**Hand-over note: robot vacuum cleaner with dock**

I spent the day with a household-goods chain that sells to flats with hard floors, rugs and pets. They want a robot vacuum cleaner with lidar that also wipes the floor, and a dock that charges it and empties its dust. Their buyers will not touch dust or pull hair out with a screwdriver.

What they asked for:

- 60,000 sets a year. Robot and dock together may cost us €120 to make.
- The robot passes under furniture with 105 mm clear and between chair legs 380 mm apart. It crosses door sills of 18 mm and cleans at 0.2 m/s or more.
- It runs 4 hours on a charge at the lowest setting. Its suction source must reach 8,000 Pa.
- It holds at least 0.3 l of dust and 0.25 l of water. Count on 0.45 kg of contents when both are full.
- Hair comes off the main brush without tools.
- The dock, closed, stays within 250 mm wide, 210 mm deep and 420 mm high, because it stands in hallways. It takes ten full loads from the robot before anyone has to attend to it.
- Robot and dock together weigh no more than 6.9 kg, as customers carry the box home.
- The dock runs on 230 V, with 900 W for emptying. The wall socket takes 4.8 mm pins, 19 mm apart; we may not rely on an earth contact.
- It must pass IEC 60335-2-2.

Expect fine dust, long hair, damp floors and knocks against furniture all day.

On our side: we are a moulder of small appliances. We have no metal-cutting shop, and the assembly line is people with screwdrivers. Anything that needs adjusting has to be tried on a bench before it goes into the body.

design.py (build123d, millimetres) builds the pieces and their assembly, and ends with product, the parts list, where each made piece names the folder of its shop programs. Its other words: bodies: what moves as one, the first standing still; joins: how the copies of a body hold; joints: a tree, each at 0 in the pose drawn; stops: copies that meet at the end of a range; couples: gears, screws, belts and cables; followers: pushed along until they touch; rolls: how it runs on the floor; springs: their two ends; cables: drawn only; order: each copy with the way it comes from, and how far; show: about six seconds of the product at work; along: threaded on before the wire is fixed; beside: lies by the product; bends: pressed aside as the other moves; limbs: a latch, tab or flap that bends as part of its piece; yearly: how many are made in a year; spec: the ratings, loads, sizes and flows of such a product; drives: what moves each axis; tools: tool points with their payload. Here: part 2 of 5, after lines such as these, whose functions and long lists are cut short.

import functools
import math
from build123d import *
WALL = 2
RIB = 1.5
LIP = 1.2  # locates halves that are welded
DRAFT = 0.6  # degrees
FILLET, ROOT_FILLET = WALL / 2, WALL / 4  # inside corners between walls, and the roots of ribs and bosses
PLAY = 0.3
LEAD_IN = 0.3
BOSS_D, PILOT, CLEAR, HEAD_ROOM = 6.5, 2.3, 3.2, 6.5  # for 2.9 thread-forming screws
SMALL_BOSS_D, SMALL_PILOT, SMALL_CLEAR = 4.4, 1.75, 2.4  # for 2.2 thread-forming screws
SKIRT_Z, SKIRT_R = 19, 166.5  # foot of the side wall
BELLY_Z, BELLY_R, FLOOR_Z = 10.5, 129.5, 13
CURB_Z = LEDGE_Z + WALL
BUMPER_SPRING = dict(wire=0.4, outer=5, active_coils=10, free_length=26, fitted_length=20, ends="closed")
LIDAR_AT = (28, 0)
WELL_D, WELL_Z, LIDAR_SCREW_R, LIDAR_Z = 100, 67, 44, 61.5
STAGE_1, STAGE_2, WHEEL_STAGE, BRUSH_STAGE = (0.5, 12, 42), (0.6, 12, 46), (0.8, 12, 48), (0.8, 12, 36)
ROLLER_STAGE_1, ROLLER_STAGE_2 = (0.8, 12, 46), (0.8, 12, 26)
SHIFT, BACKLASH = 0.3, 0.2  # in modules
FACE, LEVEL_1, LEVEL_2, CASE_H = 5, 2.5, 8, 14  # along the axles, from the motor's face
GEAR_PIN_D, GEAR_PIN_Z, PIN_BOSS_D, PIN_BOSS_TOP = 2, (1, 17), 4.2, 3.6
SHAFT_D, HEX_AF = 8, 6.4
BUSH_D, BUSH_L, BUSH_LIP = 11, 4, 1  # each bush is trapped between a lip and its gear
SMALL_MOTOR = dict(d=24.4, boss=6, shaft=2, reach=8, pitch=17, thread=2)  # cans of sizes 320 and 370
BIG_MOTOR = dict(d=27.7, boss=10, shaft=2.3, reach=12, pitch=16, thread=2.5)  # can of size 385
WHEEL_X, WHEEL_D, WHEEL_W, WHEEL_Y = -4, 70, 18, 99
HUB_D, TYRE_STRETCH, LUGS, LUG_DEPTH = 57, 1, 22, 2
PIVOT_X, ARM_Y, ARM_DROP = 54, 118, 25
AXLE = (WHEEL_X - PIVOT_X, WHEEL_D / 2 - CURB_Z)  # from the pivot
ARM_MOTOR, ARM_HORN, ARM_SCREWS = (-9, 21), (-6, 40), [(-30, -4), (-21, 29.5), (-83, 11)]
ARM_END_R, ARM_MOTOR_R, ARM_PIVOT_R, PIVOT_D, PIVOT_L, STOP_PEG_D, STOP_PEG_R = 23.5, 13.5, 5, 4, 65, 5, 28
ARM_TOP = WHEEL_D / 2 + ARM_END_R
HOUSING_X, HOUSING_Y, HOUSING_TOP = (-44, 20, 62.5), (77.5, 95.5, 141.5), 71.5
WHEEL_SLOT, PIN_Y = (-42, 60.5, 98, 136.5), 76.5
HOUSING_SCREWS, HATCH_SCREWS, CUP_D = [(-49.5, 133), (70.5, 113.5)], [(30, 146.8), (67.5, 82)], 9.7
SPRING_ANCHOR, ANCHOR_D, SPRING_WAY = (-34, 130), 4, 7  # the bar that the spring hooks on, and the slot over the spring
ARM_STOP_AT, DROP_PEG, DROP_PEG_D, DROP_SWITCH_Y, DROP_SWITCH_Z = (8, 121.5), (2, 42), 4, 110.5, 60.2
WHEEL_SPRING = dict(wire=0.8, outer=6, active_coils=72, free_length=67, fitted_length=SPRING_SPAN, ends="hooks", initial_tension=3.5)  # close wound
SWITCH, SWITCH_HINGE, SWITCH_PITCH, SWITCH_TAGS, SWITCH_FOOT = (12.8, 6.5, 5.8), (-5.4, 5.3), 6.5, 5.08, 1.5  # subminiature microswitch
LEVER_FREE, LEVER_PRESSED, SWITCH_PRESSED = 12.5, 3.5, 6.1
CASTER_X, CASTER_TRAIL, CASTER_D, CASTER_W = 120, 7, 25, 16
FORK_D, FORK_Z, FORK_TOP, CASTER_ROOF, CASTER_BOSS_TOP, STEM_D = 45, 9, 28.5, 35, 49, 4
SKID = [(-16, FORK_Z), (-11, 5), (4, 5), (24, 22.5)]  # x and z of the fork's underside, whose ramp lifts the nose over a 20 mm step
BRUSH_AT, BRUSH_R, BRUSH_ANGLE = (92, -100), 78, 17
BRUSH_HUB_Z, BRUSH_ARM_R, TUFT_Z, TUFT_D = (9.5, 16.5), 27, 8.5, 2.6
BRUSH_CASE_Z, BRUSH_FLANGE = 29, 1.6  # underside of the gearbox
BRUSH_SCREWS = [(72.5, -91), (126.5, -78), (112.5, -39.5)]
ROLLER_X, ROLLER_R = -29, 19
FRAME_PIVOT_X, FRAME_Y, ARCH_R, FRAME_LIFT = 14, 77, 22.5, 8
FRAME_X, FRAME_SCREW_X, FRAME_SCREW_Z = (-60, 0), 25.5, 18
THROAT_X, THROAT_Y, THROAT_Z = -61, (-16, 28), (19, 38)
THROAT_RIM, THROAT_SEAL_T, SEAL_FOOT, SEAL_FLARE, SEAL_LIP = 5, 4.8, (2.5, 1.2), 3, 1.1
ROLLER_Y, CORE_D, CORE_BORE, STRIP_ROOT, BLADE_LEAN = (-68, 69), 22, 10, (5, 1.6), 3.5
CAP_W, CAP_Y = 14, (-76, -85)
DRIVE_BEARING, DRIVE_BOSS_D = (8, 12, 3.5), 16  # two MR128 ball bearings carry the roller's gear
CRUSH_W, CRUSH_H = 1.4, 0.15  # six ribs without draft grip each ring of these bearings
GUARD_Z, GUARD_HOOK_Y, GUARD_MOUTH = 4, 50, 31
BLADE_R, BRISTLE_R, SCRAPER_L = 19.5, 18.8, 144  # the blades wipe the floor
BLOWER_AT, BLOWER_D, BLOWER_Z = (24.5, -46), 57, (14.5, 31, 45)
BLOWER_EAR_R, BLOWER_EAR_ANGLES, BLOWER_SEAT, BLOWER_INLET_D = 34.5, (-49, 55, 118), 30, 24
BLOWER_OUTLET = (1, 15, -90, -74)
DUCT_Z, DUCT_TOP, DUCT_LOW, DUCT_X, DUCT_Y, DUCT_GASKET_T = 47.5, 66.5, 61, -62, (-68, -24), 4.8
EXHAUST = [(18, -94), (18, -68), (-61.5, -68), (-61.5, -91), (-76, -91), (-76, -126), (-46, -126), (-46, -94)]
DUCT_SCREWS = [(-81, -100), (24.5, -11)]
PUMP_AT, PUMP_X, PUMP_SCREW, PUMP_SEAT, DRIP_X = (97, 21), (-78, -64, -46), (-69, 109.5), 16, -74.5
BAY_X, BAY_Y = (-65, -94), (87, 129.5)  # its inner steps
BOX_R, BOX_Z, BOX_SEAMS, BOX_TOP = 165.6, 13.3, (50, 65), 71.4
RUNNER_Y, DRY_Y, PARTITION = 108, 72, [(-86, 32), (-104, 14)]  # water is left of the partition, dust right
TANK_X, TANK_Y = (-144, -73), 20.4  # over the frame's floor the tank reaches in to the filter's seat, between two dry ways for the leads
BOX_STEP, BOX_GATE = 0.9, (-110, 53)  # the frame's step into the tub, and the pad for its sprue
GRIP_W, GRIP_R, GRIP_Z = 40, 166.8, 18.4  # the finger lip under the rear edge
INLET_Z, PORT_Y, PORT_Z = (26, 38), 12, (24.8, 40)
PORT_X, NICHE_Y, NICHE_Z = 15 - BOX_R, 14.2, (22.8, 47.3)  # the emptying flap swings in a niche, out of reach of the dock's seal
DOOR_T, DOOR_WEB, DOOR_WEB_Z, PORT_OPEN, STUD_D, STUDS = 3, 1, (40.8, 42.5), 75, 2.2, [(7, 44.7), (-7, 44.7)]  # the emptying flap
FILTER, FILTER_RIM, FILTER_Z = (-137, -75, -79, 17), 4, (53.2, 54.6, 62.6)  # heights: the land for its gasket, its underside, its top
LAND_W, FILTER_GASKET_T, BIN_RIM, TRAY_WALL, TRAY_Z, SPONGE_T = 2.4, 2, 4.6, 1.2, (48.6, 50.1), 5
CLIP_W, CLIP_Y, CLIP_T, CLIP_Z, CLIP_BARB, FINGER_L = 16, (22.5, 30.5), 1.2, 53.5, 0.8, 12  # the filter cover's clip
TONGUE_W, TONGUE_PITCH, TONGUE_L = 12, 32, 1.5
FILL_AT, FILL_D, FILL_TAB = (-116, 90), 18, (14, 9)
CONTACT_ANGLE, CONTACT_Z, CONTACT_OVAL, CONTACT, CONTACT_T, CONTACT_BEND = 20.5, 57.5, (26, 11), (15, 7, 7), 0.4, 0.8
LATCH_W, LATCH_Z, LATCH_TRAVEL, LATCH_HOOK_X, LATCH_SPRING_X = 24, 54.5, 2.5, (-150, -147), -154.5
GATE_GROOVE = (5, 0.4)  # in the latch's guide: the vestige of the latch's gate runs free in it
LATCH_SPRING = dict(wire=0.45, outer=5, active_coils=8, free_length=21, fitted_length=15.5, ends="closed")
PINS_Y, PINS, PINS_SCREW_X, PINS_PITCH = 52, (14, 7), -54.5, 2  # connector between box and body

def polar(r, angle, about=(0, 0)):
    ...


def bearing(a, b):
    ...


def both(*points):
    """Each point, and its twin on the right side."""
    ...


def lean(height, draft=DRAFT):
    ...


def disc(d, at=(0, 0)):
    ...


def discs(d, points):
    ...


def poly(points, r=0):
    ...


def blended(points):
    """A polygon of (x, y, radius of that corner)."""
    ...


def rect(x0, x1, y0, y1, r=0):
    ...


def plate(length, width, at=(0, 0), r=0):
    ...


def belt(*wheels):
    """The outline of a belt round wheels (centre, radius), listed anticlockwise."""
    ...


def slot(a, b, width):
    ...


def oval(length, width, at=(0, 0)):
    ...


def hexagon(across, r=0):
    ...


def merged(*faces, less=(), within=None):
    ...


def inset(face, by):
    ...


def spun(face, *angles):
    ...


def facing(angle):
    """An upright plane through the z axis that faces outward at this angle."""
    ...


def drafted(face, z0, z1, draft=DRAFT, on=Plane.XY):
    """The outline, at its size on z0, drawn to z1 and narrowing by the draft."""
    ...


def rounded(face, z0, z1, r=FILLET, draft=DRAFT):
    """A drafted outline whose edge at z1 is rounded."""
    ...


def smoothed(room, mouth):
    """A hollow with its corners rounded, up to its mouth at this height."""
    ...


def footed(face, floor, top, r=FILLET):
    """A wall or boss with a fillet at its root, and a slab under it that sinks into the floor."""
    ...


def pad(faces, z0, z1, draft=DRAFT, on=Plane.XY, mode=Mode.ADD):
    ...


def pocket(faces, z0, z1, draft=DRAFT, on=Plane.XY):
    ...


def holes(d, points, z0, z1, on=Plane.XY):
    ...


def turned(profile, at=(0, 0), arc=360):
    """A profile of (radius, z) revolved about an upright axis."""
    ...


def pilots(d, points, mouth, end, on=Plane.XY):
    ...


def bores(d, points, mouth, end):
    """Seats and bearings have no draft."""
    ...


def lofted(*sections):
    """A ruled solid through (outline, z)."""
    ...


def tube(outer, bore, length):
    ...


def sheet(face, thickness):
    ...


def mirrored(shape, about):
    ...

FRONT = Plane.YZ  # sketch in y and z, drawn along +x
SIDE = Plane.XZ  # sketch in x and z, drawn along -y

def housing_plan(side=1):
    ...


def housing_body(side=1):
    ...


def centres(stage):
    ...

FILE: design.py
def ratio(*stages):
    return math.prod(wheel / pinion for _, pinion, wheel in stages)


def elbow(a, from_a, b, from_b):
    """The point at these distances from a and b, on the right of the way from a to b."""
    d = math.dist(a, b)
    return polar(from_a, bearing(a, b) - math.degrees(math.acos((from_a**2 + d**2 - from_b**2) / (2 * from_a * d))), a)


def train(axles, stages, turn=0):
    """Where each gear stands and how it is turned so that its teeth mesh, from the output back to the motor."""
    places = [Pos(*axles[0]) * Rot(Z=turn)]
    for wheel_at, pinion_at, (_, pinion, wheel) in zip(axles, axles[1:], stages):
        line = bearing(wheel_at, pinion_at)
        turn = (line + 180 + 180 / pinion - (turn - line) * wheel / pinion) % (360 / pinion)
        places.append(Pos(*pinion_at) * Rot(Z=turn))
    return places


@functools.cache
def teeth(module, count, shift):
    """An involute outline of 20 degrees, with a tooth on +x."""
    pitch, angle = module * count / 2, math.radians(20)
    base, tip, root = pitch * math.cos(angle), pitch + module * (1 + shift), pitch - module * (1.25 - shift)
    involute = lambda a: math.tan(a) - a
    half = lambda r: math.degrees((math.pi / 2 + 2 * shift * math.tan(angle) - BACKLASH / 2) / count + involute(angle) - involute(math.acos(min(base / r, 1))))
    radii, step, edges = (root, (max(root, base) + tip) / 2, tip), 360 / count, []
    for k in range(count):
        up, down = ([polar(r, k * step + side * half(r)) for r in radii] for side in (-1, 1))
        edges += [Edge.make_three_point_arc(*up), Edge.make_line(up[2], down[2]), Edge.make_three_point_arc(*down[::-1]), Edge.make_line(down[0], polar(root, (k + 1) * step - half(root)))]
    return Face(Wire(edges))


def pinion_teeth(stage, z0, z1):
    pad(teeth(stage[0], stage[1], SHIFT), z0, z1, 0)

def wheel_teeth(stage, level, hub):
    """A toothed rim on a central web."""
    module, _, count = stage
    pad(teeth(module, count, -SHIFT), level, level + FACE, 0)
    recess = merged(disc(module * (count - 3.1) - 3.6), less=[disc(hub)])
    add([rounded(recess, face, face + sink, ROOT_FILLET, 0) for face, sink in ((level, 1.3), (level + FACE, -1.3))], mode=Mode.SUBTRACT)


def motor_pinion(stage, level, shaft):
    with BuildPart() as pinion:
        pinion_teeth(stage, level - 0.3, level + FACE + 0.3)
        bores(shaft - 0.06, [(0, 0)], level - 0.3, CASE_H)
    return pinion.part


def cluster(wheel_stage, wheel_level, pinion_stage, pinion_level):
    """A wheel and the pinion of the next stage, running on a steel pin."""
    with BuildPart() as gear:
        pad(disc(PIN_BOSS_D), LEVEL_2, CASE_H - 0.15, 0)
        wheel_teeth(wheel_stage, wheel_level, pinion_stage[0] * (pinion_stage[1] + 3))
        pinion_teeth(pinion_stage, *((LEVEL_1 + FACE, LEVEL_2 + FACE) if pinion_level > wheel_level else (LEVEL_1, LEVEL_2)))
        pocket(disc(PIN_BOSS_D + 2 * PLAY), LEVEL_1, PIN_BOSS_TOP + 0.15)
        bores(GEAR_PIN_D + 0.15, [(0, 0)], PIN_BOSS_TOP + 0.15, CASE_H)
    return gear.part


def output_gear(stage, shaft, shoulder, hex_end):
    """The last wheel, with a hollow shaft from shaft[0] to shaft[1], where a hexagon drives the load."""
    far, near = shaft
    way = math.copysign(1, near - far)
    with BuildPart() as gear:
        journal_end = min(max(far, near), shoulder + (BUSH_L if far > near else 2.5))
        pad(disc(SHAFT_D - 0.1), min(far, near), journal_end, 0)
        if near > journal_end:
            pad(disc(SHAFT_D - 0.1), journal_end, near)
        wheel_teeth(stage, LEVEL_1, BUSH_D)
        pad(disc(BUSH_D - 1.6), WALL + 0.15, shoulder - 0.15)
        pad(hexagon(HEX_AF - 0.1), near, hex_end)
        pocket(disc(4), far, hex_end - way * 10.5)
        pilots(PILOT, [(0, 0)], hex_end, hex_end - way * 8.5)
    return gear.part


def make_motor_pinion():
    return motor_pinion(STAGE_1, LEVEL_1, SMALL_MOTOR["shaft"])


def make_first_gear():
    return cluster(STAGE_1, LEVEL_1, STAGE_2, LEVEL_2)


def make_second_gear():
    return cluster(STAGE_2, LEVEL_2, WHEEL_STAGE, LEVEL_1)


WHEEL_HEX = (-3.5, -13.5)
BRUSH_CASE_TOP = BRUSH_CASE_Z + CASE_H + WALL
DRIVE_SEAT = WALL - 2 * DRIVE_BEARING[2]  # where the roller's bearings end
ROLLER_HEX = (DRIVE_SEAT - 0.5, DRIVE_SEAT - 6.5)


def make_wheel_gear():
    return output_gear(WHEEL_STAGE, (CASE_H + WALL, WHEEL_HEX[0]), CASE_H + WALL - BUSH_L, WHEEL_HEX[1])


def make_brush_gear():
    return output_gear(BRUSH_STAGE, (-WALL, BRUSH_CASE_TOP - BRUSH_HUB_Z[1]), CASE_H, BRUSH_CASE_TOP - BRUSH_HUB_Z[0] - WALL)


def make_roller_pinion():
    return motor_pinion(ROLLER_STAGE_1, LEVEL_2, BIG_MOTOR["shaft"])


def make_roller_cluster():
    return cluster(ROLLER_STAGE_1, LEVEL_2, ROLLER_STAGE_2, LEVEL_1)


def make_roller_gear():
    """Its shaft is pressed into two ball bearings, up to the hub."""
    top = LEVEL_1 + FACE
    with BuildPart() as gear:
        wheel_teeth(ROLLER_STAGE_2, LEVEL_1, BUSH_D)
        pad(disc(BUSH_D - 1.6), WALL, top, 0)
        pad(disc(SHAFT_D - 2 * CRUSH_H), WALL, ROLLER_HEX[0])
        add(turned([(0, WALL), (SHAFT_D / 2 + 0.02, WALL), (SHAFT_D / 2 + 0.02, ROLLER_HEX[0] + LEAD_IN), (SHAFT_D / 2 - LEAD_IN, ROLLER_HEX[0]), (0, ROLLER_HEX[0])]) & crush_ribs())
        pad(hexagon(HEX_AF - 0.1, FILLET), *ROLLER_HEX)
        pocket(disc(3.6), top, ROLLER_HEX[1] + WALL)
    return gear.part


# ---- Gear cases: z runs along the axles, from the motor's face toward the lid
def motor_screws(motor, axles):
    across = bearing(axles[-1], axles[-2]) + 90
    return [polar(motor["pitch"] / 2, across + k, axles[-1]) for k in (0, 180)]


def gear_case(outline, rooms, widest=0, draft=DRAFT):
    pad(outline, widest, CASE_H - widest, draft)
    add([rounded(room, CASE_H, WALL, 0.8) for room in rooms], mode=Mode.SUBTRACT)


def bush_seat(at, mouth, lip, d=BUSH_D, opening=SHAFT_D + 0.8):
    """A seat that is filled from inside the case, with a lip at its outer end."""
    way, r = math.copysign(1, lip - mouth), (d - 0.08) / 2
    add(turned([(0, mouth), (r + LEAD_IN, mouth), (r, mouth + way * 1.2), (r, lip), (0, lip)], at), mode=Mode.SUBTRACT)
    holes(opening, [at], lip, lip + way * BUSH_LIP)


def case_bores(motor, axles):
    holes(motor["boss"] + 0.1, axles[-1:], 0, WALL)
    holes(motor["thread"] + 0.3, motor_screws(motor, axles), 0, WALL)
    pad(discs(PIN_BOSS_D, axles[1:-1]), WALL, PIN_BOSS_TOP)
    bores(GEAR_PIN_D + 0.1, axles[1:-1], PIN_BOSS_TOP, GEAR_PIN_Z[0])


def gear_lid(outline, axles, bush_at=None):
    pad(outline, CASE_H, CASE_H + WALL, 0)
    pad(discs(PIN_BOSS_D, axles[1:-1]), CASE_H + WALL, GEAR_PIN_Z[1] + 1)
    bores(GEAR_PIN_D + 0.1, axles[1:-1], CASE_H, GEAR_PIN_Z[1] + 0.1)
    if bush_at:
        pad(disc(BUSH_D + 4, axles[0]), bush_at, bush_at + BUSH_L + BUSH_LIP, 0)
        bush_seat(axles[0], bush_at, bush_at + BUSH_L)


# ---- Wheel module; the right arm is drawn, about its pivot
ARM_SECOND = polar(centres(WHEEL_STAGE), 12, AXLE)
ARM_AXLES = [AXLE, ARM_SECOND, elbow(ARM_SECOND, centres(STAGE_2), ARM_MOTOR, centres(STAGE_1)), ARM_MOTOR]
WHEEL_STAGES = (WHEEL_STAGE, STAGE_2, STAGE_1)
STOP_PEG = polar(math.hypot(STOP_PEG_R, STOP_PEG_D / 2), bearing((0, 0), (-STOP_PEG_R, STOP_PEG_D / 2)) - ARM_DROP)  # lands by the hatch's screw when the wheel has dropped
DROPPED_PEG = polar(math.hypot(*DROP_PEG), bearing((0, 0), DROP_PEG) + ARM_DROP, (PIVOT_X, CURB_Z))  # it meets the switch in the last 2.5 mm of the wheel's drop
DROP_SWITCH_AT = (DROPPED_PEG[0] - DROP_PEG_D / 2 - SWITCH_PRESSED, DROP_SWITCH_Y)
DROP_SWITCH_SCREW = (DROP_SWITCH_AT[0], DROP_SWITCH_Y - SWITCH_PITCH / 2)


def arm_outline(less=0):
    return belt((AXLE, ARM_END_R - less), ((0, 0), ARM_PIVOT_R - less), (ARM_MOTOR, ARM_MOTOR_R - less))


def arm_plan():
    return merged(arm_outline(), disc(6, ARM_SCREWS[2]))


def make_right_arm():
    with BuildPart() as arm:
        gear_case(arm_plan(), [arm_outline(WALL)])
        pad([*discs(SMALL_BOSS_D, ARM_SCREWS[:2]), disc(8, (0, 0))], WALL, CASE_H)
        pad(disc(8, (0, 0)), 0, WHEEL_SLOT[2] + PLAY - ARM_Y)
        pad(disc(BUSH_D + 4.5, AXLE), 0, -WALL - BUSH_LIP)
        pad(slot((ARM_HORN[0], ARM_HORN[1] - 6.5), ARM_HORN, 4.4), 0, 8)
        pad(belt((DROP_PEG, 2.4), (ARM_HORN, 2.4), (ARM_MOTOR, ARM_MOTOR_R - 0.5)), 0, WALL)
        pad(disc(DROP_PEG_D, DROP_PEG), 0, DROP_SWITCH_Y + 1 - ARM_Y)
        pad(disc(4, ARM_HORN), 8, CASE_H)
        case_bores(SMALL_MOTOR, ARM_AXLES)
        bush_seat(AXLE, WALL, -WALL)
        bores(PIVOT_D - 0.04, [(0, 0)], 4, -4)
        pocket(disc(PIVOT_D + 0.9), CASE_H, 4)
        pocket(disc(PIVOT_D + 0.5), WHEEL_SLOT[2] + PLAY - ARM_Y, -4)
        pilots(SMALL_PILOT, ARM_SCREWS, CASE_H, CASE_H - 9)
    return arm.part


def make_right_arm_lid():
    top = CASE_H + WALL
    with BuildPart() as lid:
        pad(disc(STOP_PEG_D, STOP_PEG), top, HOUSING_Y[2] - WALL - 0.8 - ARM_Y)
        x, y = ARM_HORN
        ear = slot((x + 1.5, y - 10), (x + 1.5, y), 6.6)  # keeps the spring's hook on the horn
        gear_lid(merged(arm_plan(), ear), ARM_AXLES, CASE_H + WALL - BUSH_L)
        pad(disc(8, (0, 0)), top, WHEEL_SLOT[3] - PLAY - ARM_Y, 0)
        holes(PIVOT_D + 0.1, [(0, 0)], CASE_H, top + 3)
        holes(SMALL_CLEAR, ARM_SCREWS, CASE_H, top)
    return lid.part


def make_left_arm():
    return mirrored(make_right_arm(), Plane.YZ)


def make_left_arm_lid():
    return mirrored(make_right_arm_lid(), Plane.YZ)


HUB_IN = WHEEL_Y - ARM_Y  # the wheel's inner face, from the arm


def hub_rim(d=HUB_D):
    keys = spun(rect(HUB_D / 2 - 2, HUB_D / 2 + 1, -2, 2), *range(0, 360, 60))
    return drafted(merged(disc(d), *keys), HUB_IN, HUB_IN + WHEEL_W)


def make_wheel_hub():
    web = WHEEL_HEX[1] - WALL
    with BuildPart() as hub:
        add(hub_rim())
        add([rounded(disc(HUB_D - 4.4), HUB_IN + WHEEL_W, web + WALL), rounded(disc(HUB_D - 4.4), HUB_IN, web)], mode=Mode.SUBTRACT)
        add(footed(disc(11.5), web + WALL, WHEEL_HEX[0]))
        pad(spun(rect(5, HUB_D / 2 - 1.5, -0.75, 0.75), *range(0, 360, 60)), web + WALL, web + WALL + 3, 0)
        pocket(hexagon(HEX_AF), WHEEL_HEX[0], WHEEL_HEX[1])
        holes(CLEAR, [(0, 0)], web, web + WALL)
    return hub.part


def make_tyre():
    middle, r = HUB_IN + WHEEL_W / 2, WHEEL_D / 2
    with BuildPart() as tyre:
        add(turned([(0, HUB_IN), (r - 1.4, HUB_IN), (r - 0.15, HUB_IN + 1.5), (r, middle), (r - 0.15, HUB_IN + WHEEL_W - 1.5), (r - 1.4, HUB_IN + WHEEL_W), (0, HUB_IN + WHEEL_W)]))
        groove = poly([(r - LUG_DEPTH, -1.2), (r + 1, -2), (r + 1, 2), (r - LUG_DEPTH, 1.2)])
        for shift, side in ((0, HUB_IN), (0.5, HUB_IN + WHEEL_W)):
            pocket(spun(groove, *(360 / LUGS * (k + shift) for k in range(LUGS))), side, middle + math.copysign(0.8, side - middle))
        add(hub_rim(HUB_D - TYRE_STRETCH), mode=Mode.SUBTRACT)
    return tyre.part


SPRING_Z = CURB_Z + ARM_HORN[1]


def housing_windows():
    """Openings in the left housing's roof: the slot through which the spring is hooked on, and the way for the leads."""
    x, y = SPRING_ANCHOR
    return [drafted(rect(x - 7, PIVOT_X + ARM_HORN[0] + 6, y - SPRING_WAY / 2, y + SPRING_WAY / 2), SPRING_Z, HOUSING_TOP, -DRAFT),
            drafted(plate(14, 14, (PIVOT_X + ARM_MOTOR[0], HOUSING_Y[0] + 2), 2), HOUSING_TOP, ARM_TOP + 2)]


def make_left_housing():
    roof, seat = HOUSING_TOP - WALL, DROP_SWITCH_Z + SWITCH[2]
    x, y = SPRING_ANCHOR
    with BuildPart() as housing:
        add(housing_body())
        screws = [*HOUSING_SCREWS, *HATCH_SCREWS]
        pad([*discs(BOSS_D, screws), *(slot(at, (min(max(at[0], -30), 50), min(at[1], 135)), WALL) for at in screws)], CURB_Z, CURB_Z + 9.5)
        add(rounded(inset(housing_plan(), WALL), CURB_Z, roof), mode=Mode.SUBTRACT)
        pocket(plate(30, WHEEL_W + 1.6, (WHEEL_X, WHEEL_Y + WHEEL_W / 2), 2), roof - FILLET, HOUSING_TOP, 0)
        # The arm's upper stop, and the seat of the wheel-drop switch.
        pad([plate(16, RIB + 0.2, ARM_STOP_AT), *(plate(RIB + 0.2, 6, (ARM_STOP_AT[0] + s * 5, ARM_STOP_AT[1])) for s in (1, -1))], roof, ARM_TOP)
        pad(plate(4.4, SWITCH[0] - 1, DROP_SWITCH_AT), roof, seat)
        pad(disc(1.85, (DROP_SWITCH_AT[0], DROP_SWITCH_Y + SWITCH_PITCH / 2)), seat, seat - 3, 0)
        holes(1.5, [DROP_SWITCH_SCREW], seat, HOUSING_TOP - 0.9)
        # The spring's bar spans two cheeks that grow from roof and rear wall.
        pad(rect(HOUSING_X[0] + 1, x + 4, y - SPRING_WAY / 2 - WALL, y + SPRING_WAY / 2 + WALL), roof, SPRING_Z - 4)
        pocket(rect(x - 7, x + 5, y - SPRING_WAY / 2, y + SPRING_WAY / 2), SPRING_Z, SPRING_Z - 4, -DRAFT)
        add(housing_windows(), mode=Mode.SUBTRACT)
        pad(disc(ANCHOR_D, (x, SPRING_Z)), -y - SPRING_WAY / 2 - 1, -y + SPRING_WAY / 2 + 1, 0, SIDE)
        pilots(PILOT, screws, CURB_Z, CURB_Z + 8.3)
        holes(PIVOT_D + 0.2, [(PIVOT_X, CURB_Z)], -HOUSING_Y[0] + 2, -HOUSING_Y[2] - 0.5, SIDE)
        holes(PIVOT_D + 0.2, [(FRAME_PIVOT_X, CURB_Z)], -HOUSING_Y[1] + 2, -HOUSING_Y[1] - 3, SIDE)
    return housing.part


def make_right_housing():
    return mirrored(make_left_housing(), Plane.XZ)


def coil(spring):
    return tube(spring["outer"], spring["outer"] - 2 * spring["wire"], spring["fitted_length"])


def make_wheel_spring():
    return coil(WHEEL_SPRING)


def make_bumper_spring():
    return coil(BUMPER_SPRING)


def make_latch_spring():
    return coil(LATCH_SPRING)


# ---- Caster, about its swivel axis
def axle_way(side):
    """The axle's seat in one cheek, and the wider hole in the skirt through which it goes in."""
    profile = [(0, side * 5), (1.47, side * 5), (1.47, side * 10.4), (2, side * 10.93), (2, side * 60), (0, side * 60)]
    return SIDE.location * turned(profile, (-CASTER_TRAIL, CASTER_D / 2))


def under_skid():
    return drafted(poly([(-60, -30), (-60, FORK_Z), *SKID, (60, SKID[-1][1]), (60, -30)]), -60, 60, 0, SIDE)


def make_caster_fork():
    cheek, roof = CASTER_W / 2 + PLAY, FORK_TOP - WALL
    with BuildPart() as fork:
        add(rounded(disc(FORK_D), FORK_Z, FORK_TOP, FILLET + WALL))
        pocket(disc(FORK_D - 3.6), FORK_Z, roof)
        pad([merged(rect(-30, 30, s * cheek, s * (cheek + 2.6)), within=disc(FORK_D - 3)) for s in (1, -1)], roof, SKID[1][1])
        fillet(fork.edges().filter_by_position(Axis.Z, FORK_Z + 1, roof + 0.01), FILLET)
        add(under_skid(), mode=Mode.SUBTRACT)
        add(footed(disc(9), FORK_TOP, CASTER_ROOF - 0.1))
        bores(STEM_D - 0.06, [(0, 0)], CASTER_ROOF - 0.1, roof)
        add([axle_way(1), axle_way(-1)], mode=Mode.SUBTRACT)
    return fork.part


def make_caster_wheel():
    r, w = CASTER_D / 2, CASTER_W / 2
    with BuildPart() as wheel:
        with BuildSketch(Plane.XZ):
            with BuildLine():
                ThreePointArc((r - 2, -w), (r, 0), (r - 2, w))
                Polyline((r - 2, w), (1.6, w), (1.6, -w), (r - 2, -w))
            make_face()
        revolve(axis=Axis.Z)
        for s in (1, -1):
            pocket(merged(disc(CASTER_D - 8), less=[disc(7)]), s * w, s * 1.2)
    return wheel.part


STEM_L = CASTER_BOSS_TOP + PLAY - (FORK_TOP - WALL)


def make_caster_stem():
    with BuildPart() as stem:
        with BuildSketch(Plane.XZ) as half:
            Polygon((0, -STEM_L), (STEM_D / 2, -STEM_L), (STEM_D / 2, 0), (3.5, 0), (3.5, 1.5), (0, 1.5), align=None)
            chamfer([v for v in half.vertices() if v.X > 1 and v.Y != 0], 0.3)
        revolve(axis=Axis.Z)
    return stem.part


# ---- Side brush drive; z points down, so y is the product's -y
def from_below(at):
    return at[0] - BRUSH_AT[0], BRUSH_AT[1] - at[1]


BRUSH_SECOND = polar(centres(BRUSH_STAGE), -48)
BRUSH_FIRST = polar(centres(STAGE_2), -70, BRUSH_SECOND)
BRUSH_AXLES = [(0, 0), BRUSH_SECOND, BRUSH_FIRST, polar(centres(STAGE_1), -85, BRUSH_FIRST)]
BRUSH_STAGES = (BRUSH_STAGE, STAGE_2, STAGE_1)
BRUSH_EARS = [from_below(at) for at in BRUSH_SCREWS]


def brush_outline(less=0):
    return merged(*(disc(d - 2 * less, at) for d, at in zip((35.4, 34, 27.4, 27), BRUSH_AXLES)))


def brush_plan():
    return merged(brush_outline(), *(slot(ear, min(BRUSH_AXLES, key=lambda a: math.dist(a, ear)), 7.5) for ear in BRUSH_EARS))


def make_brush_case():
    with BuildPart() as case:
        pad(brush_plan(), CASE_H, CASE_H - BRUSH_FLANGE, 1)
        gear_case(brush_outline(0.05), [brush_outline(WALL)], CASE_H, 1)
        pad(disc(BUSH_D + 4), 0, -WALL - BUSH_LIP)
        case_bores(SMALL_MOTOR, BRUSH_AXLES)
        bush_seat((0, 0), WALL, -WALL)
        holes(CLEAR, BRUSH_EARS, CASE_H - WALL, CASE_H)
    return case.part


def make_brush_lid():
    with BuildPart() as lid:
        gear_lid(brush_plan(), BRUSH_AXLES, CASE_H)
        holes(CLEAR, BRUSH_EARS, CASE_H, CASE_H + WALL)
    return lid.part


def make_felt_seal():
    return tube(18, SHAFT_D + 0.1, BRUSH_CASE_Z - CURB_Z - (BUSH_L + BUSH_LIP - WALL))


def brush_star():
    return merged(disc(19), *spun(rect(0, BRUSH_ARM_R, -2.8, 2.8), 0, 120, 240))


def brush_hub_blank():
    low, high = BRUSH_HUB_Z
    with BuildPart() as hub:
        add(turned([(0, low), (6, low), (9.5, low + 2.5), (12, low + 2), (19, TUFT_Z - 2.4), (30, TUFT_Z - 2.4), (30, TUFT_Z + 2.4), (20, TUFT_Z + 2.4), (12, high - 1), (9.5, high), (0, high)]))
        pad(brush_star(), TUFT_Z - 3, high, mode=Mode.INTERSECT)
        pocket(hexagon(HEX_AF), high, low + WALL)
        pocket(merged(disc(15.6), *spun(rect(0, 18, -1.2, 1.2), 0, 120, 240), less=[disc(10.6)]), high, low + 3.6, 0)
        holes(CLEAR, [(0, 0)], low, high)
    return hub.part


def make_brush_hub():
    with BuildPart() as hub:
        add(brush_hub_blank())
        for angle in (0, 120, 240):
            holes(TUFT_D, [(0, TUFT_Z)], BRUSH_ARM_R - 6, BRUSH_ARM_R + 1, facing(angle))
    return hub.part


def make_tuft():
    """A bundle of nylon bristles that fans out and bends down to the floor."""
    start, length = BRUSH_ARM_R, BRUSH_R - BRUSH_ARM_R
    with BuildPart() as tuft:
        pad(disc(TUFT_D - 0.06, (0, TUFT_Z)), start - 6, start + 2, 0, FRONT)
        for k in range(-4, 5):
            y, z = 0.18 * k, TUFT_Z + (0.55 if k % 2 else -0.55)
            path = Edge.make_three_point_arc((start + 1, y, z), (start + length / 2, y + k, 2.8 + (z - TUFT_Z) / 2), (BRUSH_R, 2.1 * k, 0.32))
            add(Solid.sweep(Plane(path @ 0, z_dir=path % 0) * disc(0.38), path))
    return tuft.part


# ---- Roller and its floating frame
ROLLER_AT = (ROLLER_X, ROLLER_R)
FRAME_SCREWS = [(ROLLER_X + s * FRAME_SCREW_X, FRAME_SCREW_Z) for s in (-1, 1)]
GUARD_HOOKS = [(ROLLER_X + s * (ARCH_R + 2.2), y, s) for s in (-1, 1) for y in (GUARD_HOOK_Y, -GUARD_HOOK_Y)]
FLANGE_TOP = FLOOR_Z + WALL


def arch(r, end):
    foot = r + lean(ROLLER_R - FLOOR_Z, 1.5)
    section = merged(disc(2 * r, ROLLER_AT), poly([(ROLLER_X - foot, FLOOR_Z), (ROLLER_X + foot, FLOOR_Z), (ROLLER_X + r, ROLLER_R), (ROLLER_X - r, ROLLER_R)]), within=rect(-100, 100, FLOOR_Z, 100))
    return drafted(section, -end, end, 0, SIDE)


def throat_prism(x0, x1):
    return drafted(rect(*THROAT_Y, *THROAT_Z, 3), x0, x1, 0, FRONT)


def make_roller_frame():
    (y0, y1), top = THROAT_Y, THROAT_Z[1]
    with BuildPart() as frame:
        add(arch(ARCH_R, FRAME_Y))
        pad(rect(*FRAME_X, -FRAME_Y, FRAME_Y), FLOOR_Z, FLANGE_TOP, 0)
        pad(rect(THROAT_X, ROLLER_X - 6, y0 - THROAT_RIM, y1 + THROAT_RIM), FLOOR_Z, top + THROAT_RIM)
        pad([rect(FRAME_SCREWS[0][0] - 2.9, FRAME_SCREWS[1][0] + 2.9, s * (FRAME_Y - 11), s * (FRAME_Y + 1)) for s in (1, -1)], FLANGE_TOP, FRAME_SCREW_Z + 2.8)
        pad(plate(200, 2 * FRAME_Y), 0, 100, 0, mode=Mode.INTERSECT)
        room = (arch(ARCH_R - WALL, FRAME_Y) & drafted(plate(200, 2 * (FRAME_Y - RIB)), FLOOR_Z, 50)).solid()
        add(room.fillet(FILLET, [e for e in room.edges() if abs(e.center().Y) > FRAME_Y / 2 and e.center().Z > FLOOR_Z + 1]), mode=Mode.SUBTRACT)
        add(smoothed(drafted(rect(THROAT_X + WALL, ROLLER_X - 8, y0 - 3, y1 + 3), FLOOR_Z, top + 3), FLOOR_Z), mode=Mode.SUBTRACT)
        add(throat_prism(THROAT_X - 1, THROAT_X + 3), mode=Mode.SUBTRACT)
        for s in (1, -1):
            pilots(PILOT, FRAME_SCREWS, s * FRAME_Y, s * (FRAME_Y - 9), SIDE)
        pocket(merged(disc(DRIVE_BOSS_D + 0.2, ROLLER_AT), plate(DRIVE_BOSS_D + 0.2, 10, (ROLLER_X, ROLLER_R - 5))), -FRAME_Y, -FRAME_Y + 3, 0, SIDE)
        pocket(cap_notch(), FRAME_Y, FRAME_Y - 3, 0, SIDE)
        pocket([rect(x - s * 1.9, x + s * 0.7, y - 4.3, y + 4.3) for x, y, s in GUARD_HOOKS], FLOOR_Z, FLANGE_TOP, 0)
    return frame.part


def cap_notch():
    return rect(ROLLER_X - CAP_W / 2 - 0.1, ROLLER_X + CAP_W / 2 + 0.1, 0, ROLLER_R + CAP_W / 2 + 0.1)


def barb_windows():
    return [drafted(rect(x + s * 0.46, x + s * 3, y - 4.1, y + 4.1), GUARD_Z - 1, FLANGE_TOP + 0.8) for x, y, s in GUARD_HOOKS]


def make_roller_guard():
    x0, x1 = FRAME_X
    y0, y1 = -FRAME_Y, FRAME_Y - 0.5
    with BuildPart() as guard:
        add(lofted((rect(x0 + 3, x1 - 4, y0 + 0.3, y1 - 0.3), GUARD_Z), (rect(x0, x1, y0 + 0.1, y1 - 0.1), GUARD_Z + 4), (rect(x0 - 0.1, x1 + 0.1, y0, y1), FLOOR_Z)))
        room = lofted((rect(x0 + 4, x1 - 4.6, y0 + 2, y1 - 2), GUARD_Z + 1.8), (rect(x0 + 1.7, x1 - 1.7, y0 + 1.9, y1 - 1.9), GUARD_Z + 4.8), (rect(x0 + 1.6, x1 - 1.6, y0 + 1.8, y1 - 1.8), FLOOR_Z))
        add(room.fillet(FILLET, [e for e in room.edges() if e.length > y1 and e.center().Z < FLOOR_Z - 1]), mode=Mode.SUBTRACT)
        pocket(plate(GUARD_MOUTH, y1 - y0 - 5, (ROLLER_X, (y0 + y1) / 2), 1), GUARD_Z, GUARD_Z + 2, 0)
        # The shelf under the roller's bearing cap, with a rib that keeps it in.
        pad(rect(ROLLER_X - CAP_W / 2, ROLLER_X + CAP_W / 2, CAP_Y[1] - 2, y0 + 1), ROLLER_R - CAP_W / 2 - 0.1 - WALL, ROLLER_R - CAP_W / 2 - 0.1, 0)
        pad(rect(ROLLER_X - CAP_W / 2, ROLLER_X + CAP_W / 2, CAP_Y[1] - 2, CAP_Y[1] - 0.2), ROLLER_R - CAP_W / 2 - 0.1, ROLLER_R - 4, 0)
        pocket(plate(CAP_W + 0.4, 4, (ROLLER_X, y0 + 1)), ROLLER_R - CAP_W / 2 - 0.1, FLOOR_Z, 0)
        pocket(plate(12, 4, (ROLLER_X, y1 - 1)), ROLLER_R - DRIVE_BOSS_D / 2 - PLAY, FLOOR_Z, 0)
        add(barb_windows(), mode=Mode.SUBTRACT)
        for x, y, s in GUARD_HOOKS:  # ramped both ways, so that a pull takes the guard off
            section = [(-0.8, GUARD_Z + 1), (0.46 + lean(2), GUARD_Z + 1), (0.46 + lean(FLANGE_TOP + 0.95 - GUARD_Z), FLANGE_TOP - 0.05), (1.25, FLANGE_TOP + 0.55), (1.25, FLANGE_TOP + 0.9), (0.3, FLANGE_TOP + 2.7), (-0.6, FLANGE_TOP + 2.7)]
            add(drafted(poly([(x + s * u, z) for u, z in section]), -y - 5, -y + 5, 0, SIDE) & drafted(plate(10, 8, (x, y)), GUARD_Z + 1, FLANGE_TOP + 3))
    return guard.part


def scraper_section():
    """A rubber lip behind the guard's mouth, up which the roller throws the dirt."""
    x = ROLLER_X - GUARD_MOUTH / 2
    return poly([(x - 10, GUARD_Z), (x, GUARD_Z), (x + 4.5, 0.5), (x + 3.8, 0.1), (x - 1, GUARD_Z - 1.4), (x - 10, GUARD_Z - 1.4)])


def make_scraper():
    return sheet(scraper_section(), SCRAPER_L)


# The frame's two side pieces are drawn about the roller's axis.
def on_left(at):
    return ROLLER_X - at[0], at[1] - ROLLER_R


def on_right(at):
    return at[0] - ROLLER_X, at[1] - ROLLER_R


FRAME_PIVOT = (FRAME_PIVOT_X, CURB_Z)
ROLLER_CLUSTER = polar(centres(ROLLER_STAGE_2), 138)
ROLLER_AXLES = [(0, 0), ROLLER_CLUSTER, polar(centres(ROLLER_STAGE_1), 141, ROLLER_CLUSTER)]
ROLLER_STAGES = (ROLLER_STAGE_2, ROLLER_STAGE_1)
ROLLER_LID_SCREWS = [polar(23, 60, ROLLER_CLUSTER), polar(23, 183, ROLLER_CLUSTER)]
TRUNNION_END = WHEEL_SLOT[2] - 0.4 - FRAME_Y


def roller_discs(less=0):
    return [disc(d - 2 * less, at) for d, at in zip((27.6, 43.4, 28), ROLLER_AXLES)]


def roller_plan():
    return merged(*roller_discs(), *discs(6.4, ROLLER_LID_SCREWS), disc(9.4, on_left(FRAME_SCREWS[1])))


def crush_ribs():
    return drafted(merged(*spun(plate(DRIVE_BOSS_D, CRUSH_W), 0, 60, 120)), CASE_H, ROLLER_HEX[1], 0)


def make_roller_case():
    rear, front = map(on_left, FRAME_SCREWS)
    with BuildPart() as case:
        pad(merged(slot(rear, (0, rear[1]), 10), slot(front, (0, front[1]), 7)), WALL, 0, 0)
        gear_case(roller_plan(), roller_discs(WALL))
        pad(disc(DRIVE_BOSS_D), 0, DRIVE_SEAT - BUSH_LIP)
        case_bores(BIG_MOTOR, ROLLER_AXLES)
        bush_seat((0, 0), WALL, DRIVE_SEAT, DRIVE_BEARING[1], DRIVE_BEARING[1] - 1.4)
        add(drafted(disc(DRIVE_BEARING[1] + 2 * CRUSH_H), WALL, DRIVE_SEAT) - crush_ribs(), mode=Mode.SUBTRACT)
        holes(CLEAR, [rear, front], 0, WALL)
        pocket(disc(6.2, front), CASE_H, WALL)
        pilots(SMALL_PILOT, ROLLER_LID_SCREWS, CASE_H, CASE_H - 9)
    return case.part


def make_roller_lid():
    pivot = on_left(FRAME_PIVOT)
    with BuildPart() as lid:
        gear_lid(merged(roller_plan(), belt((pivot, 4.5), (ROLLER_CLUSTER, 8), (ROLLER_AXLES[2], 10))), ROLLER_AXLES)
        pad(disc(8, pivot), CASE_H + WALL, WHEEL_SLOT[2] - 4.3 - FRAME_Y, 0)
        pad(disc(PIVOT_D, pivot), CASE_H + WALL, TRUNNION_END, 0)
        holes(SMALL_CLEAR, ROLLER_LID_SCREWS, CASE_H, CASE_H + WALL)
    return lid.part


def make_roller_arm():
    rear, front = map(on_right, FRAME_SCREWS)
    pivot, shoulder = on_right(FRAME_PIVOT), WHEEL_SLOT[2] - 4.3 - FRAME_Y
    with BuildPart() as arm:
        side = merged(belt((rear, 5), (front, 4.5), ((0, 4), 10)), slot(front, pivot, 9))
        pad(merged(side, less=[Pos(-ROLLER_X, -ROLLER_R) * cap_notch()]), 0, 2.5, 0)
        pad(disc(8, pivot), 2.5, shoulder)
        pad(disc(PIVOT_D, pivot), shoulder, TRUNNION_END, 0)
        pocket(disc(4, pivot), 0, shoulder - WALL)
        holes(CLEAR, [rear, front], 0, 2.5)
    return arm.part


def core_section():
    """The roller's tube, with four T-grooves for its strips."""
    width, thick = STRIP_ROOT
    r = CORE_D / 2
    groove = [(r - 3.2, -width / 2 - 0.1), (r - 3 + thick, -width / 2 - 0.1), (r - 3 + thick, -1.2), (r + 1, -1.2), (r + 1, 1.2), (r - 3 + thick, 1.2), (r - 3 + thick, width / 2 + 0.1), (r - 3.2, width / 2 + 0.1)]
    return merged(disc(CORE_D), less=[hexagon(CORE_BORE), *spun(poly(groove), 45, 135, 225, 315)])


ROLLER_L = ROLLER_Y[1] - ROLLER_Y[0]


def make_roller_core():
    return sheet(core_section(), ROLLER_L)


def strip_root():
    width, thick = STRIP_ROOT
    r = CORE_D / 2 - 3.1
    return drafted(poly([(r, -width / 2), (r + thick, -width / 2), (r + thick, -1.1), (r + 3.3, -1.1), (r + 3.3, 1.1), (r + thick, 1.1), (r + thick, width / 2), (r, width / 2)]), 0, ROLLER_L, 0)


def strip_tip(z, r=BLADE_R):
    """The strips' tips form a V, which sweeps dirt toward the middle."""
    y = BLADE_LEAN * (4 * abs(z / ROLLER_L - 0.5) - 1)
    return math.sqrt(r**2 - y**2), y


def make_roller_blade():
    r = CORE_D / 2 + 0.2
    with BuildPart() as blade:
        add(strip_root())
        tips = [(strip_tip(z), z) for z in (0, ROLLER_L / 2, ROLLER_L)]
        add(lofted(*((poly([(r, -0.9), (x, y - 0.4), (x, y + 0.4), (r, 0.9)]), z) for (x, y), z in tips)))
    return blade.part


def make_bristle_strip():
    with BuildPart() as strip:
        add(strip_root())
        tufts = []
        for k in range(28):
            z = (k + 0.5) * ROLLER_L / 28
            root, tip = Vector(CORE_D / 2 - 0.4, 0, z), Vector(*strip_tip(z, BRISTLE_R), z)
            tufts.append(Solid.make_cone(0.8, 1.7, (tip - root).length - 0.2, Plane(root, z_dir=tip - root)))
        add(tufts)
    return strip.part


def roller_plug():
    pad(disc(CORE_D + 2), 0, RIB, 0)
    pad(hexagon(CORE_BORE + 0.06), 0, -3, 0)
    pad(hexagon(CORE_BORE + 0.06), -3, -9)

def make_drive_plug():
    with BuildPart() as plug:
        roller_plug()
        add(rounded(hexagon(HEX_AF + 0.05, FILLET), RIB, -7, RIB / 2), mode=Mode.SUBTRACT)
    return plug.part


def make_idle_plug():
    with BuildPart() as plug:
        roller_plug()
        pad(disc(7), RIB, 6)
        bores(2.94, [(0, 0)], 6, -9)
    return plug.part


def make_bearing_cap():
    length = CAP_Y[0] - CAP_Y[1]
    with BuildPart() as cap:
        pad(plate(CAP_W, CAP_W, r=3), 0, length)
        bores(9.94, [(0, 0)], 0, 4)
        pocket(disc(8.5), 4, length - WALL, 0)
    return cap.part


def make_throat_seal():
    """A thin flaring lip that lies lightly on the box, so that the frame's weight slides it; suction draws it tight."""
    (width, foot), section = SEAL_FOOT, lambda grow: rect(THROAT_Y[0] - grow, THROAT_Y[1] + grow, THROAT_Z[0] - grow, THROAT_Z[1] + grow, 3 + grow)
    with BuildPart() as seal:
        add(lofted((section(width - 0.05), 0), (section(width), foot), (section(width + SEAL_FLARE), THROAT_SEAL_T)))
        add(lofted((section(0), 0), (section(0.05), foot), (section(width - SEAL_LIP), foot + PLAY), (section(width + SEAL_FLARE - SEAL_LIP), THROAT_SEAL_T)), mode=Mode.SUBTRACT)
    return seal.part


# ---- Air duct: one channel from the filter to the blower, one from the blower to the grille
def duct_plan():
    return merged(poly(EXHAUST), rect(DUCT_X, BLOWER_AT[0], *DUCT_Y), disc(DUCT_Y[1] - DUCT_Y[0], BLOWER_AT))


def make_duct_floor():
    with BuildPart() as floor:
        ears = [slot(DUCT_SCREWS[0], (EXHAUST[4][0] + 5, DUCT_SCREWS[0][1]), 8), slot(DUCT_SCREWS[1], BLOWER_AT, 8)]
        extrude(Pos(Z=DUCT_Z) * merged(duct_plan(), *ears), amount=WALL)
        # Lips that locate the hood for welding.
        inside, (x0, y0), (x1, _) = DUCT_Y[1] - DUCT_Y[0] - 2 * WALL, *EXHAUST[5:7]
        bend = merged(disc(inside + 0.2, BLOWER_AT), less=[disc(inside - 2 * LIP, BLOWER_AT)], within=rect(BLOWER_AT[0], 100, -100, 0))
        pad([bend, *(plate(LIP, 20, (x, y0 + 14)) for x in (x0 + 2.5, x1 - 2.5))], DUCT_Z + WALL, DUCT_Z + WALL + LIP, 0)
        holes(BLOWER_INLET_D, [BLOWER_AT], DUCT_Z, DUCT_Z + WALL)
        pocket(rect(*BLOWER_OUTLET, 2), DUCT_Z, DUCT_Z + WALL, 0)
        holes(CLEAR, DUCT_SCREWS, DUCT_Z, DUCT_Z + WALL)
    return floor.part


def make_duct_hood():
    foot, (y0, y1) = DUCT_Z + WALL, DUCT_Y
    with BuildPart() as hood:
        pad(duct_plan(), foot, DUCT_TOP)
        add(rounded(disc(WELL_D + 6, LIDAR_AT), DUCT_TOP, DUCT_LOW, FILLET, 30), mode=Mode.SUBTRACT)
        inlet = merged(rect(DUCT_X - 3, BLOWER_AT[0], y0 + 1.8, y1 - 1.8), disc(y1 - y0 - 3.6, BLOWER_AT))
        inward = [(-1, 1), (-1, -1), (1, -1), (1, -1), (1, -1), (1, -2), (-1, -2), (-1, 1)]
        exhaust = poly([(x + 1.8 * i, y + 1.8 * j) for (x, y), (i, j) in zip(EXHAUST, inward)])
        dip = drafted(disc(WELL_D + 8, LIDAR_AT), DUCT_TOP - 1.8, DUCT_LOW - 1.8, 30)
        add([smoothed(drafted(f, foot, DUCT_TOP - 1.8) - dip, foot) for f in (inlet, exhaust)], mode=Mode.SUBTRACT)
    return hood.part


def make_blower_gasket():
    x0, x1, y0, y1 = BLOWER_OUTLET
    ring = merged(disc(BLOWER_INLET_D + 12, BLOWER_AT), rect(x0 - 3.6, x1 + 3.6, y0 - 3.6, y1 + 3.6, 2), slot(BLOWER_AT, (x1 - 3, y1), 8))
    return sheet(merged(ring, less=[disc(BLOWER_INLET_D, BLOWER_AT), rect(*BLOWER_OUTLET, 2)]), 3.5)


def make_duct_gasket():
    (y0, y1), (z0, z1) = DUCT_Y, (DUCT_Z + WALL, DUCT_TOP - 1.8)
    return sheet(merged(rect(y0 - 2.4, y1 + 2.4, z0 - 4.4, z1 + 4.4, 2), less=[rect(y0 + 2.5, y1 - 2.5, z0 + 0.5, z1 - 0.5, 1)]), DUCT_GASKET_T)


# ---- Dust and water box
def box_plan(less=0):
    (front, step), (side, wing) = (x - PLAY - less for x in BAY_X), (y - PLAY - less for y in BAY_Y)
    bay = [(front, side), (step, side), (step, wing), (-180, wing)]
    return merged(disc(2 * (BOX_R - less)), within=poly([*bay, *((x, -y) for x, y in bay[::-1])]))


def tub_body(less=0):
    """The tub's outside, or the room inside a wall of this thickness; each wing is raised over its runner."""
    seam, low = BOX_SEAMS[0], BOX_Z + less
    dish = turned([(0, low), (136 - less / 4, low), (170, SKIRT_Z + 1 + less), (170, seam), (0, seam)])
    wings = [merged(disc(2 * (BOX_R - 2.2)) if not less else disc(400), within=rect(-200, 0, s * (RUNNER_Y - less), s * 200)) for s in (1, -1)]
    return (drafted(box_plan(less), seam, low) & dish).cut(*(drafted(w, BOX_Z - 1, CURB_Z + 0.2 + less) for w in wings))


def inlet_prism():
    return drafted(rect(*THROAT_Y, *INLET_Z, 3), BAY_X[0] + 30, BAY_X[0] - 3.5, 0, FRONT)


def port_prism():
    """The niche, the emptying port in its back wall, and the holes for the flap's studs."""
    niche = drafted(rect(-NICHE_Y, NICHE_Y, *NICHE_Z, 2), PORT_X, PORT_X - 45, -DRAFT, FRONT)
    return niche.fuse(*(drafted(face, PORT_X, PORT_X + 3.5, 0, FRONT) for face in (rect(-PORT_Y, PORT_Y, *PORT_Z, 3), *discs(STUD_D, STUDS))))


def outlet_prism():
    return drafted(disc(7, PUMP_AT), BAY_X[1] + 60, BAY_X[1] - 3.5, 0, FRONT)


def dust_side(grow=0):
    """The plan on the dust's side of the partition."""
    (x0, y0), (x1, y1) = PARTITION
    shift = grow * math.tan(math.pi / 8)
    return poly([(0, -170), (0, y0 + grow), (x0 - shift, y0 + grow), (x1 - shift, y1 + grow), (-180, y1 + grow), (-180, -170)])


def make_box_tub():
    seam = BOX_SEAMS[0]
    with BuildPart() as tub:
        add(tub_body())
        # A ramp over the inlet follows the throat's seal as the roller frame lifts.
        x = BAY_X[0] - PLAY
        pad(poly([(x - 0.5, THROAT_Z[1] + 3), (x + 1, seam), (x - 0.5, seam)]), -THROAT_Y[1] - THROAT_RIM - 1, THROAT_RIM - THROAT_Y[0], 0, SIDE)
        partition = drafted(merged(dust_side(WALL + 0.3), less=[dust_side(-0.3)], within=rect(-175, -5, 0, 100)), BOX_Z, seam)
        back, side = PORT_X + WALL - 0.05, NICHE_Y + WALL
        niche = drafted(blended([(-180, -side, 0), (back, -side, 2), (back, side - 1, 0), (-180, side - 1, 0)]), seam - 1, BOX_Z, -DRAFT)
        grip = turned([(GRIP_R - 3, BOX_Z), (GRIP_R - 0.6, BOX_Z), (GRIP_R, GRIP_Z), (GRIP_R - 1.8, GRIP_Z + 1), (GRIP_R - 3.5, GRIP_Z + 1)])
        add(grip & drafted(plate(20, GRIP_W, (-BOX_R, 0)), GRIP_Z + 1, BOX_Z))
        rooms = tub_body(WALL).cut(partition, niche).solids()
        add([smoothed(room, seam) for room in rooms], mode=Mode.SUBTRACT)
        pocket(merged(rect(-180, PORT_X, -NICHE_Y, NICHE_Y), within=disc(2 * (BOX_R - WALL - PLAY))), BOX_Z, NICHE_Z[0] - WALL)
        add([inlet_prism(), port_prism(), outlet_prism()], mode=Mode.SUBTRACT)
        # The skirt over each runner is set back a little.
        add([drafted(merged(rect(-200, -90, s * (RUNNER_Y + 1), s * 200), less=[disc(2 * (BOX_R - 0.9))]), CURB_Z + 3, BOX_Z, -DRAFT) for s in (1, -1)], mode=Mode.SUBTRACT)
    return tub.part


CONTACT_AT = polar(BOX_R, 180 - CONTACT_ANGLE)


def contact_prisms(grow=0):
    width = CONTACT_OVAL[0] * math.cos(math.radians(CONTACT_ANGLE))
    return [drafted(oval(width + grow, CONTACT_OVAL[1] + grow, (s * CONTACT_AT[1], CONTACT_Z)), -200, -140, 0, FRONT) for s in (1, -1)]


def frame_body():
    return drafted(box_plan(), BOX_SEAMS[1], BOX_SEAMS[0])


def frame_room():
    return drafted(box_plan(WALL), BOX_SEAMS[1], BOX_SEAMS[0])


def dry_plan():
    """Above the frame's floor: the room of filter, latch and contacts."""
    return merged(rect(-180, 0, -150, DRY_Y), less=[rect(*TANK_X, TANK_Y, 150)])


def wet_plan():
    """Above the frame's floor: the top of the tank."""
    return merged(rect(-180, 0, DRY_Y + RIB, 150), rect(TANK_X[0] + RIB, TANK_X[1] - RIB, TANK_Y + RIB, 150))


def latch_guide():
    half = LATCH_W / 2 + 0.2
    return merged(rect(-BOX_R + 1.5, LATCH_HOOK_X[1] + 3, -half - 1.7, half + 1.7), less=[rect(-180, LATCH_HOOK_X[1] + 1.2, -half, half)])


FILTER_X = sum(FILTER[:2]) / 2


def filter_outline(grow=0):
    x0, x1, y0, y1 = FILTER
    return rect(x0 - grow, x1 + grow, y0 - grow, y1 + grow, max(1, 1 + grow))


def clip_strip(y0, y1, grow=0):
    return rect(FILTER_X - CLIP_W / 2 - grow, FILTER_X + CLIP_W / 2 + grow, y0, y1)


def make_box_frame():
    (low, high), floor = BOX_SEAMS, BOX_SEAMS[0] + WALL
    half = LATCH_W / 2 + 0.2
    with BuildPart() as frame:
        add(frame_body())
        add([p & frame_body() - frame_room() for p in contact_prisms()], mode=Mode.SUBTRACT)
        tank_plan = merged(wet_plan(), less=[clip_strip(TANK_Y, CLIP_Y[1] + 3.2, 2.1)])
        room, tank = ((frame_room() & drafted(plan, high, floor)).solid() for plan in (dry_plan(), tank_plan))
        add([smoothed(room, high), smoothed(tank, high)], mode=Mode.SUBTRACT)
        add(frame_room() & drafted(rect(-180, 0, DRY_Y + RIB, 150), high, low), mode=Mode.SUBTRACT)  # here the tank is open to the tub
        behind = [merged(disc(CONTACT_OVAL[0], at), within=rect(-180, TANK_X[0] - 2 * FILLET, -150, 150)) for at in both(CONTACT_AT)]
        add([room & drafted(plan, floor, high, 0) for plan in behind], mode=Mode.SUBTRACT)  # the corner is square behind the contact holders
        pad(merged(box_plan(WALL + 0.1), less=[box_plan(WALL + 0.1 + LIP)], within=dust_side(-0.4)), low, low - BOX_STEP, 0)
        pad(disc(5, BOX_GATE), low, low - BOX_STEP, 0)
        # The filter's seat, with the land for its gasket. Filter and tray lift out and leave the bin open, to be tipped out and wiped.
        add(footed(filter_outline(1.7), floor, FILTER_Z[1] + 4, ROOT_FILLET) - drafted(filter_outline(0.2), floor, FILTER_Z[1] + 4, -DRAFT))
        pad(merged(filter_outline(0.5), less=[filter_outline(-LAND_W)]), floor, FILTER_Z[0], 0)
        pocket(filter_outline(-BIN_RIM), low, floor, 0)
        # The cover's clip hangs in a well of its own, shut off from the suction and the water.
        add(smoothed(drafted(clip_strip(TANK_Y + RIB, CLIP_Y[1] + RIB, 0.6), high, floor), high), mode=Mode.SUBTRACT)
        # The latch's guide, and notches for its button, the air outlet and the charge pads.
        pad(merged(latch_guide(), less=[plate(2 * GATE_GROOVE[1], GATE_GROOVE[0], (LATCH_HOOK_X[1] + 1.2, 0))]), floor, high)
        pad(disc(3.6, (LATCH_SPRING_X, 0)), floor, floor + 3, 0)
        pocket(rect(-180, -BOX_R + 3.5, -half + 2, half - 2), high, floor)
        pocket(rect(BAY_X[0] - 3.5, 0, DUCT_Y[0] + 3, DUCT_Y[1] - 3), high, floor + 0.5)
        pocket(plate(6.6, PINS[0] + 0.1, (BAY_X[0], PINS_Y)), high, CONTACT_Z - PINS[1] / 2, 0)
    return frame.part


def fill_tab(longer=0, wider=0):
    return slot(FILL_AT, (FILL_AT[0], FILL_AT[1] - FILL_TAB[0] - longer), FILL_TAB[1] + wider)


def make_box_lid():
    seam, roof = BOX_SEAMS[1], BOX_TOP - WALL
    with BuildPart() as lid:
        pad(box_plan(0.3), seam, BOX_TOP)
        add([smoothed(drafted(merged(box_plan(WALL), within=plan), seam, roof), seam) for plan in (dry_plan(), wet_plan())], mode=Mode.SUBTRACT)
        pad(latch_guide(), roof, seam)  # welded to the frame's, it shuts the latch off from the suction
        # Six ribs reach into the frame and locate the lid for welding.
        pad([*(plate(RIB, 4, at) for at in both((BAY_X[0] - 15, BAY_Y[0] - 3.6))), *(plate(4, RIB, at) for at in both((BAY_X[1] - 3.6, RUNNER_Y), (5.4 - BOX_R, LATCH_W)))], roof, seam - LIP)
        pocket(merged(disc(400), less=[box_plan(WALL + 0.1)]), seam, seam - 2 * LIP, 0)
        # Recesses for filter cover and fill plug, each with room for a fingertip.
        pad([filter_outline(4.5), disc(FILL_D + 10, FILL_AT), fill_tab(FINGER_L - 2, 5)], roof, roof - 2, 0)
        pad(clip_strip(CLIP_Y[0] - 2.1, CLIP_Y[1] + FINGER_L + WALL, 2.1), roof, seam)
        pocket([filter_outline(3), clip_strip(FILTER[3], CLIP_Y[1], 0.4), disc(FILL_D + 7, FILL_AT), fill_tab(FINGER_L - 2, 2)], BOX_TOP, roof, 0)
        pocket([filter_outline(1), disc(FILL_D, FILL_AT)], seam, BOX_TOP, 0)
        pocket(clip_strip(CLIP_Y[0] - 0.4, CLIP_Y[1] + 0.1, 0.4), BOX_TOP, seam)
        pocket(clip_strip(CLIP_Y[0], CLIP_Y[1] + FINGER_L, 0.4), BOX_TOP, seam + WALL)
        pocket(rect(LATCH_HOOK_X[0] - 0.2, LATCH_HOOK_X[1] + 0.2, -6.2, 6.2), roof, BOX_TOP, 0)
    return lid.part


def cover_tongues(grow=0, reach=TONGUE_L):
    edge = FILTER[2] - 1
    return [rect(x - TONGUE_W / 2 - grow, x + TONGUE_W / 2 + grow, edge - reach, edge + 1) for x in (FILTER_X - TONGUE_PITCH / 2, FILTER_X + TONGUE_PITCH / 2)]


def clip_room():
    return drafted(clip_strip(CLIP_Y[0], CLIP_Y[1] + CLIP_BARB + 0.1), BOX_TOP, CLIP_Z)


TONGUE_Z = BOX_TOP - 2 * WALL - 0.15


def make_filter_cover():
    """Its tongues go under the lid, it swings down and its clip catches; a finger on the clip frees it."""
    roof, foot, catch = BOX_TOP - WALL, TONGUE_Z - 1.2, BOX_SEAMS[1] - 0.05
    (x0, x1, y0, y1), (near, far), t = FILTER, CLIP_Y, CLIP_T
    with BuildPart() as cover:
        pad([filter_outline(2.6), clip_strip(y1, near + t, -0.1)], roof, BOX_TOP, 0)
        pad(merged(filter_outline(0.85), less=[filter_outline(-0.5)]), roof, foot)
        pad(cover_tongues(), TONGUE_Z, foot, 0)
        # Four ribs stand across the filter's frame and squeeze its gasket.
        pad([plate(FILTER_RIM + 0.4, 1.4, (x, y)) for x in (x0 + RIB, x1 - RIB) for y in (y0 + 8, y1 - 8)], roof, FILTER_Z[2])
        outside = [(near - 1, roof), (near - 1, CLIP_Z + 2.5), (near + t, CLIP_Z), (far - 3.6, CLIP_Z), (far - 2.3, CLIP_Z + 1.3), (far - 0.6, catch - 2.7), (far + 1, catch - 0.7), (far + 1, catch), (far - 0.1, catch), (far - 0.2, BOX_TOP)]
        inside = [(far - t, BOX_TOP), (far - t - 0.1, catch), (far - 3.4, CLIP_Z + t + 0.6), (far - 4, CLIP_Z + t), (near + 2, CLIP_Z + t), (near + t + 0.2, CLIP_Z + t + 0.6), (near + t, roof)]
        add(drafted(poly([*outside, *inside]), x0, x1, 0, FRONT) & clip_room())
    return cover.part


def make_filter_tray():
    """It hangs in the bin's mouth and carries the sponge; the filter's gasket holds its flange down."""
    (low, bars), floor, wall = TRAY_Z, BOX_SEAMS[0] + WALL, BIN_RIM + 0.2
    x0, x1, y0, y1 = (at + s * (wall + TRAY_WALL + 1) for at, s in zip(FILTER, (1, -1, 1, -1)))
    pitch = (y1 - y0 + WALL) / 4
    with BuildPart() as tray:
        pad(filter_outline(-LAND_W - 0.2), floor, FILTER_Z[0], 0)
        pad(filter_outline(-wall), floor, low)
        pocket(filter_outline(-wall - TRAY_WALL), FILTER_Z[0], bars)
        pocket([rect(x0, x1, y0 + k * pitch, y0 + (k + 1) * pitch - WALL, 2) for k in range(4)], low, bars, 0)
    return tray.part


def make_fill_plug():
    roof = BOX_TOP - WALL
    r, vent = FILL_D / 2, 0.65  # the vent lets air in as the pump draws water
    with BuildPart() as plug:
        add(turned([(vent, BOX_TOP), (r + 3, BOX_TOP), (r + 3, roof), (r + 0.35, roof), (r + 0.35, roof - 2), (r + 0.8, roof - 2.5), (r - 0.6, roof - 4.5), (r - 1.8, roof - 4.5), (r - 2, roof), (vent, roof)], FILL_AT))
        pad(merged(fill_tab(), less=[disc(FILL_D, FILL_AT)]), roof + 1, BOX_TOP, 0)
    return plug.part


def make_sponge_filter():
    return sheet(filter_outline(-BIN_RIM - 0.2 - TRAY_WALL), SPONGE_T)
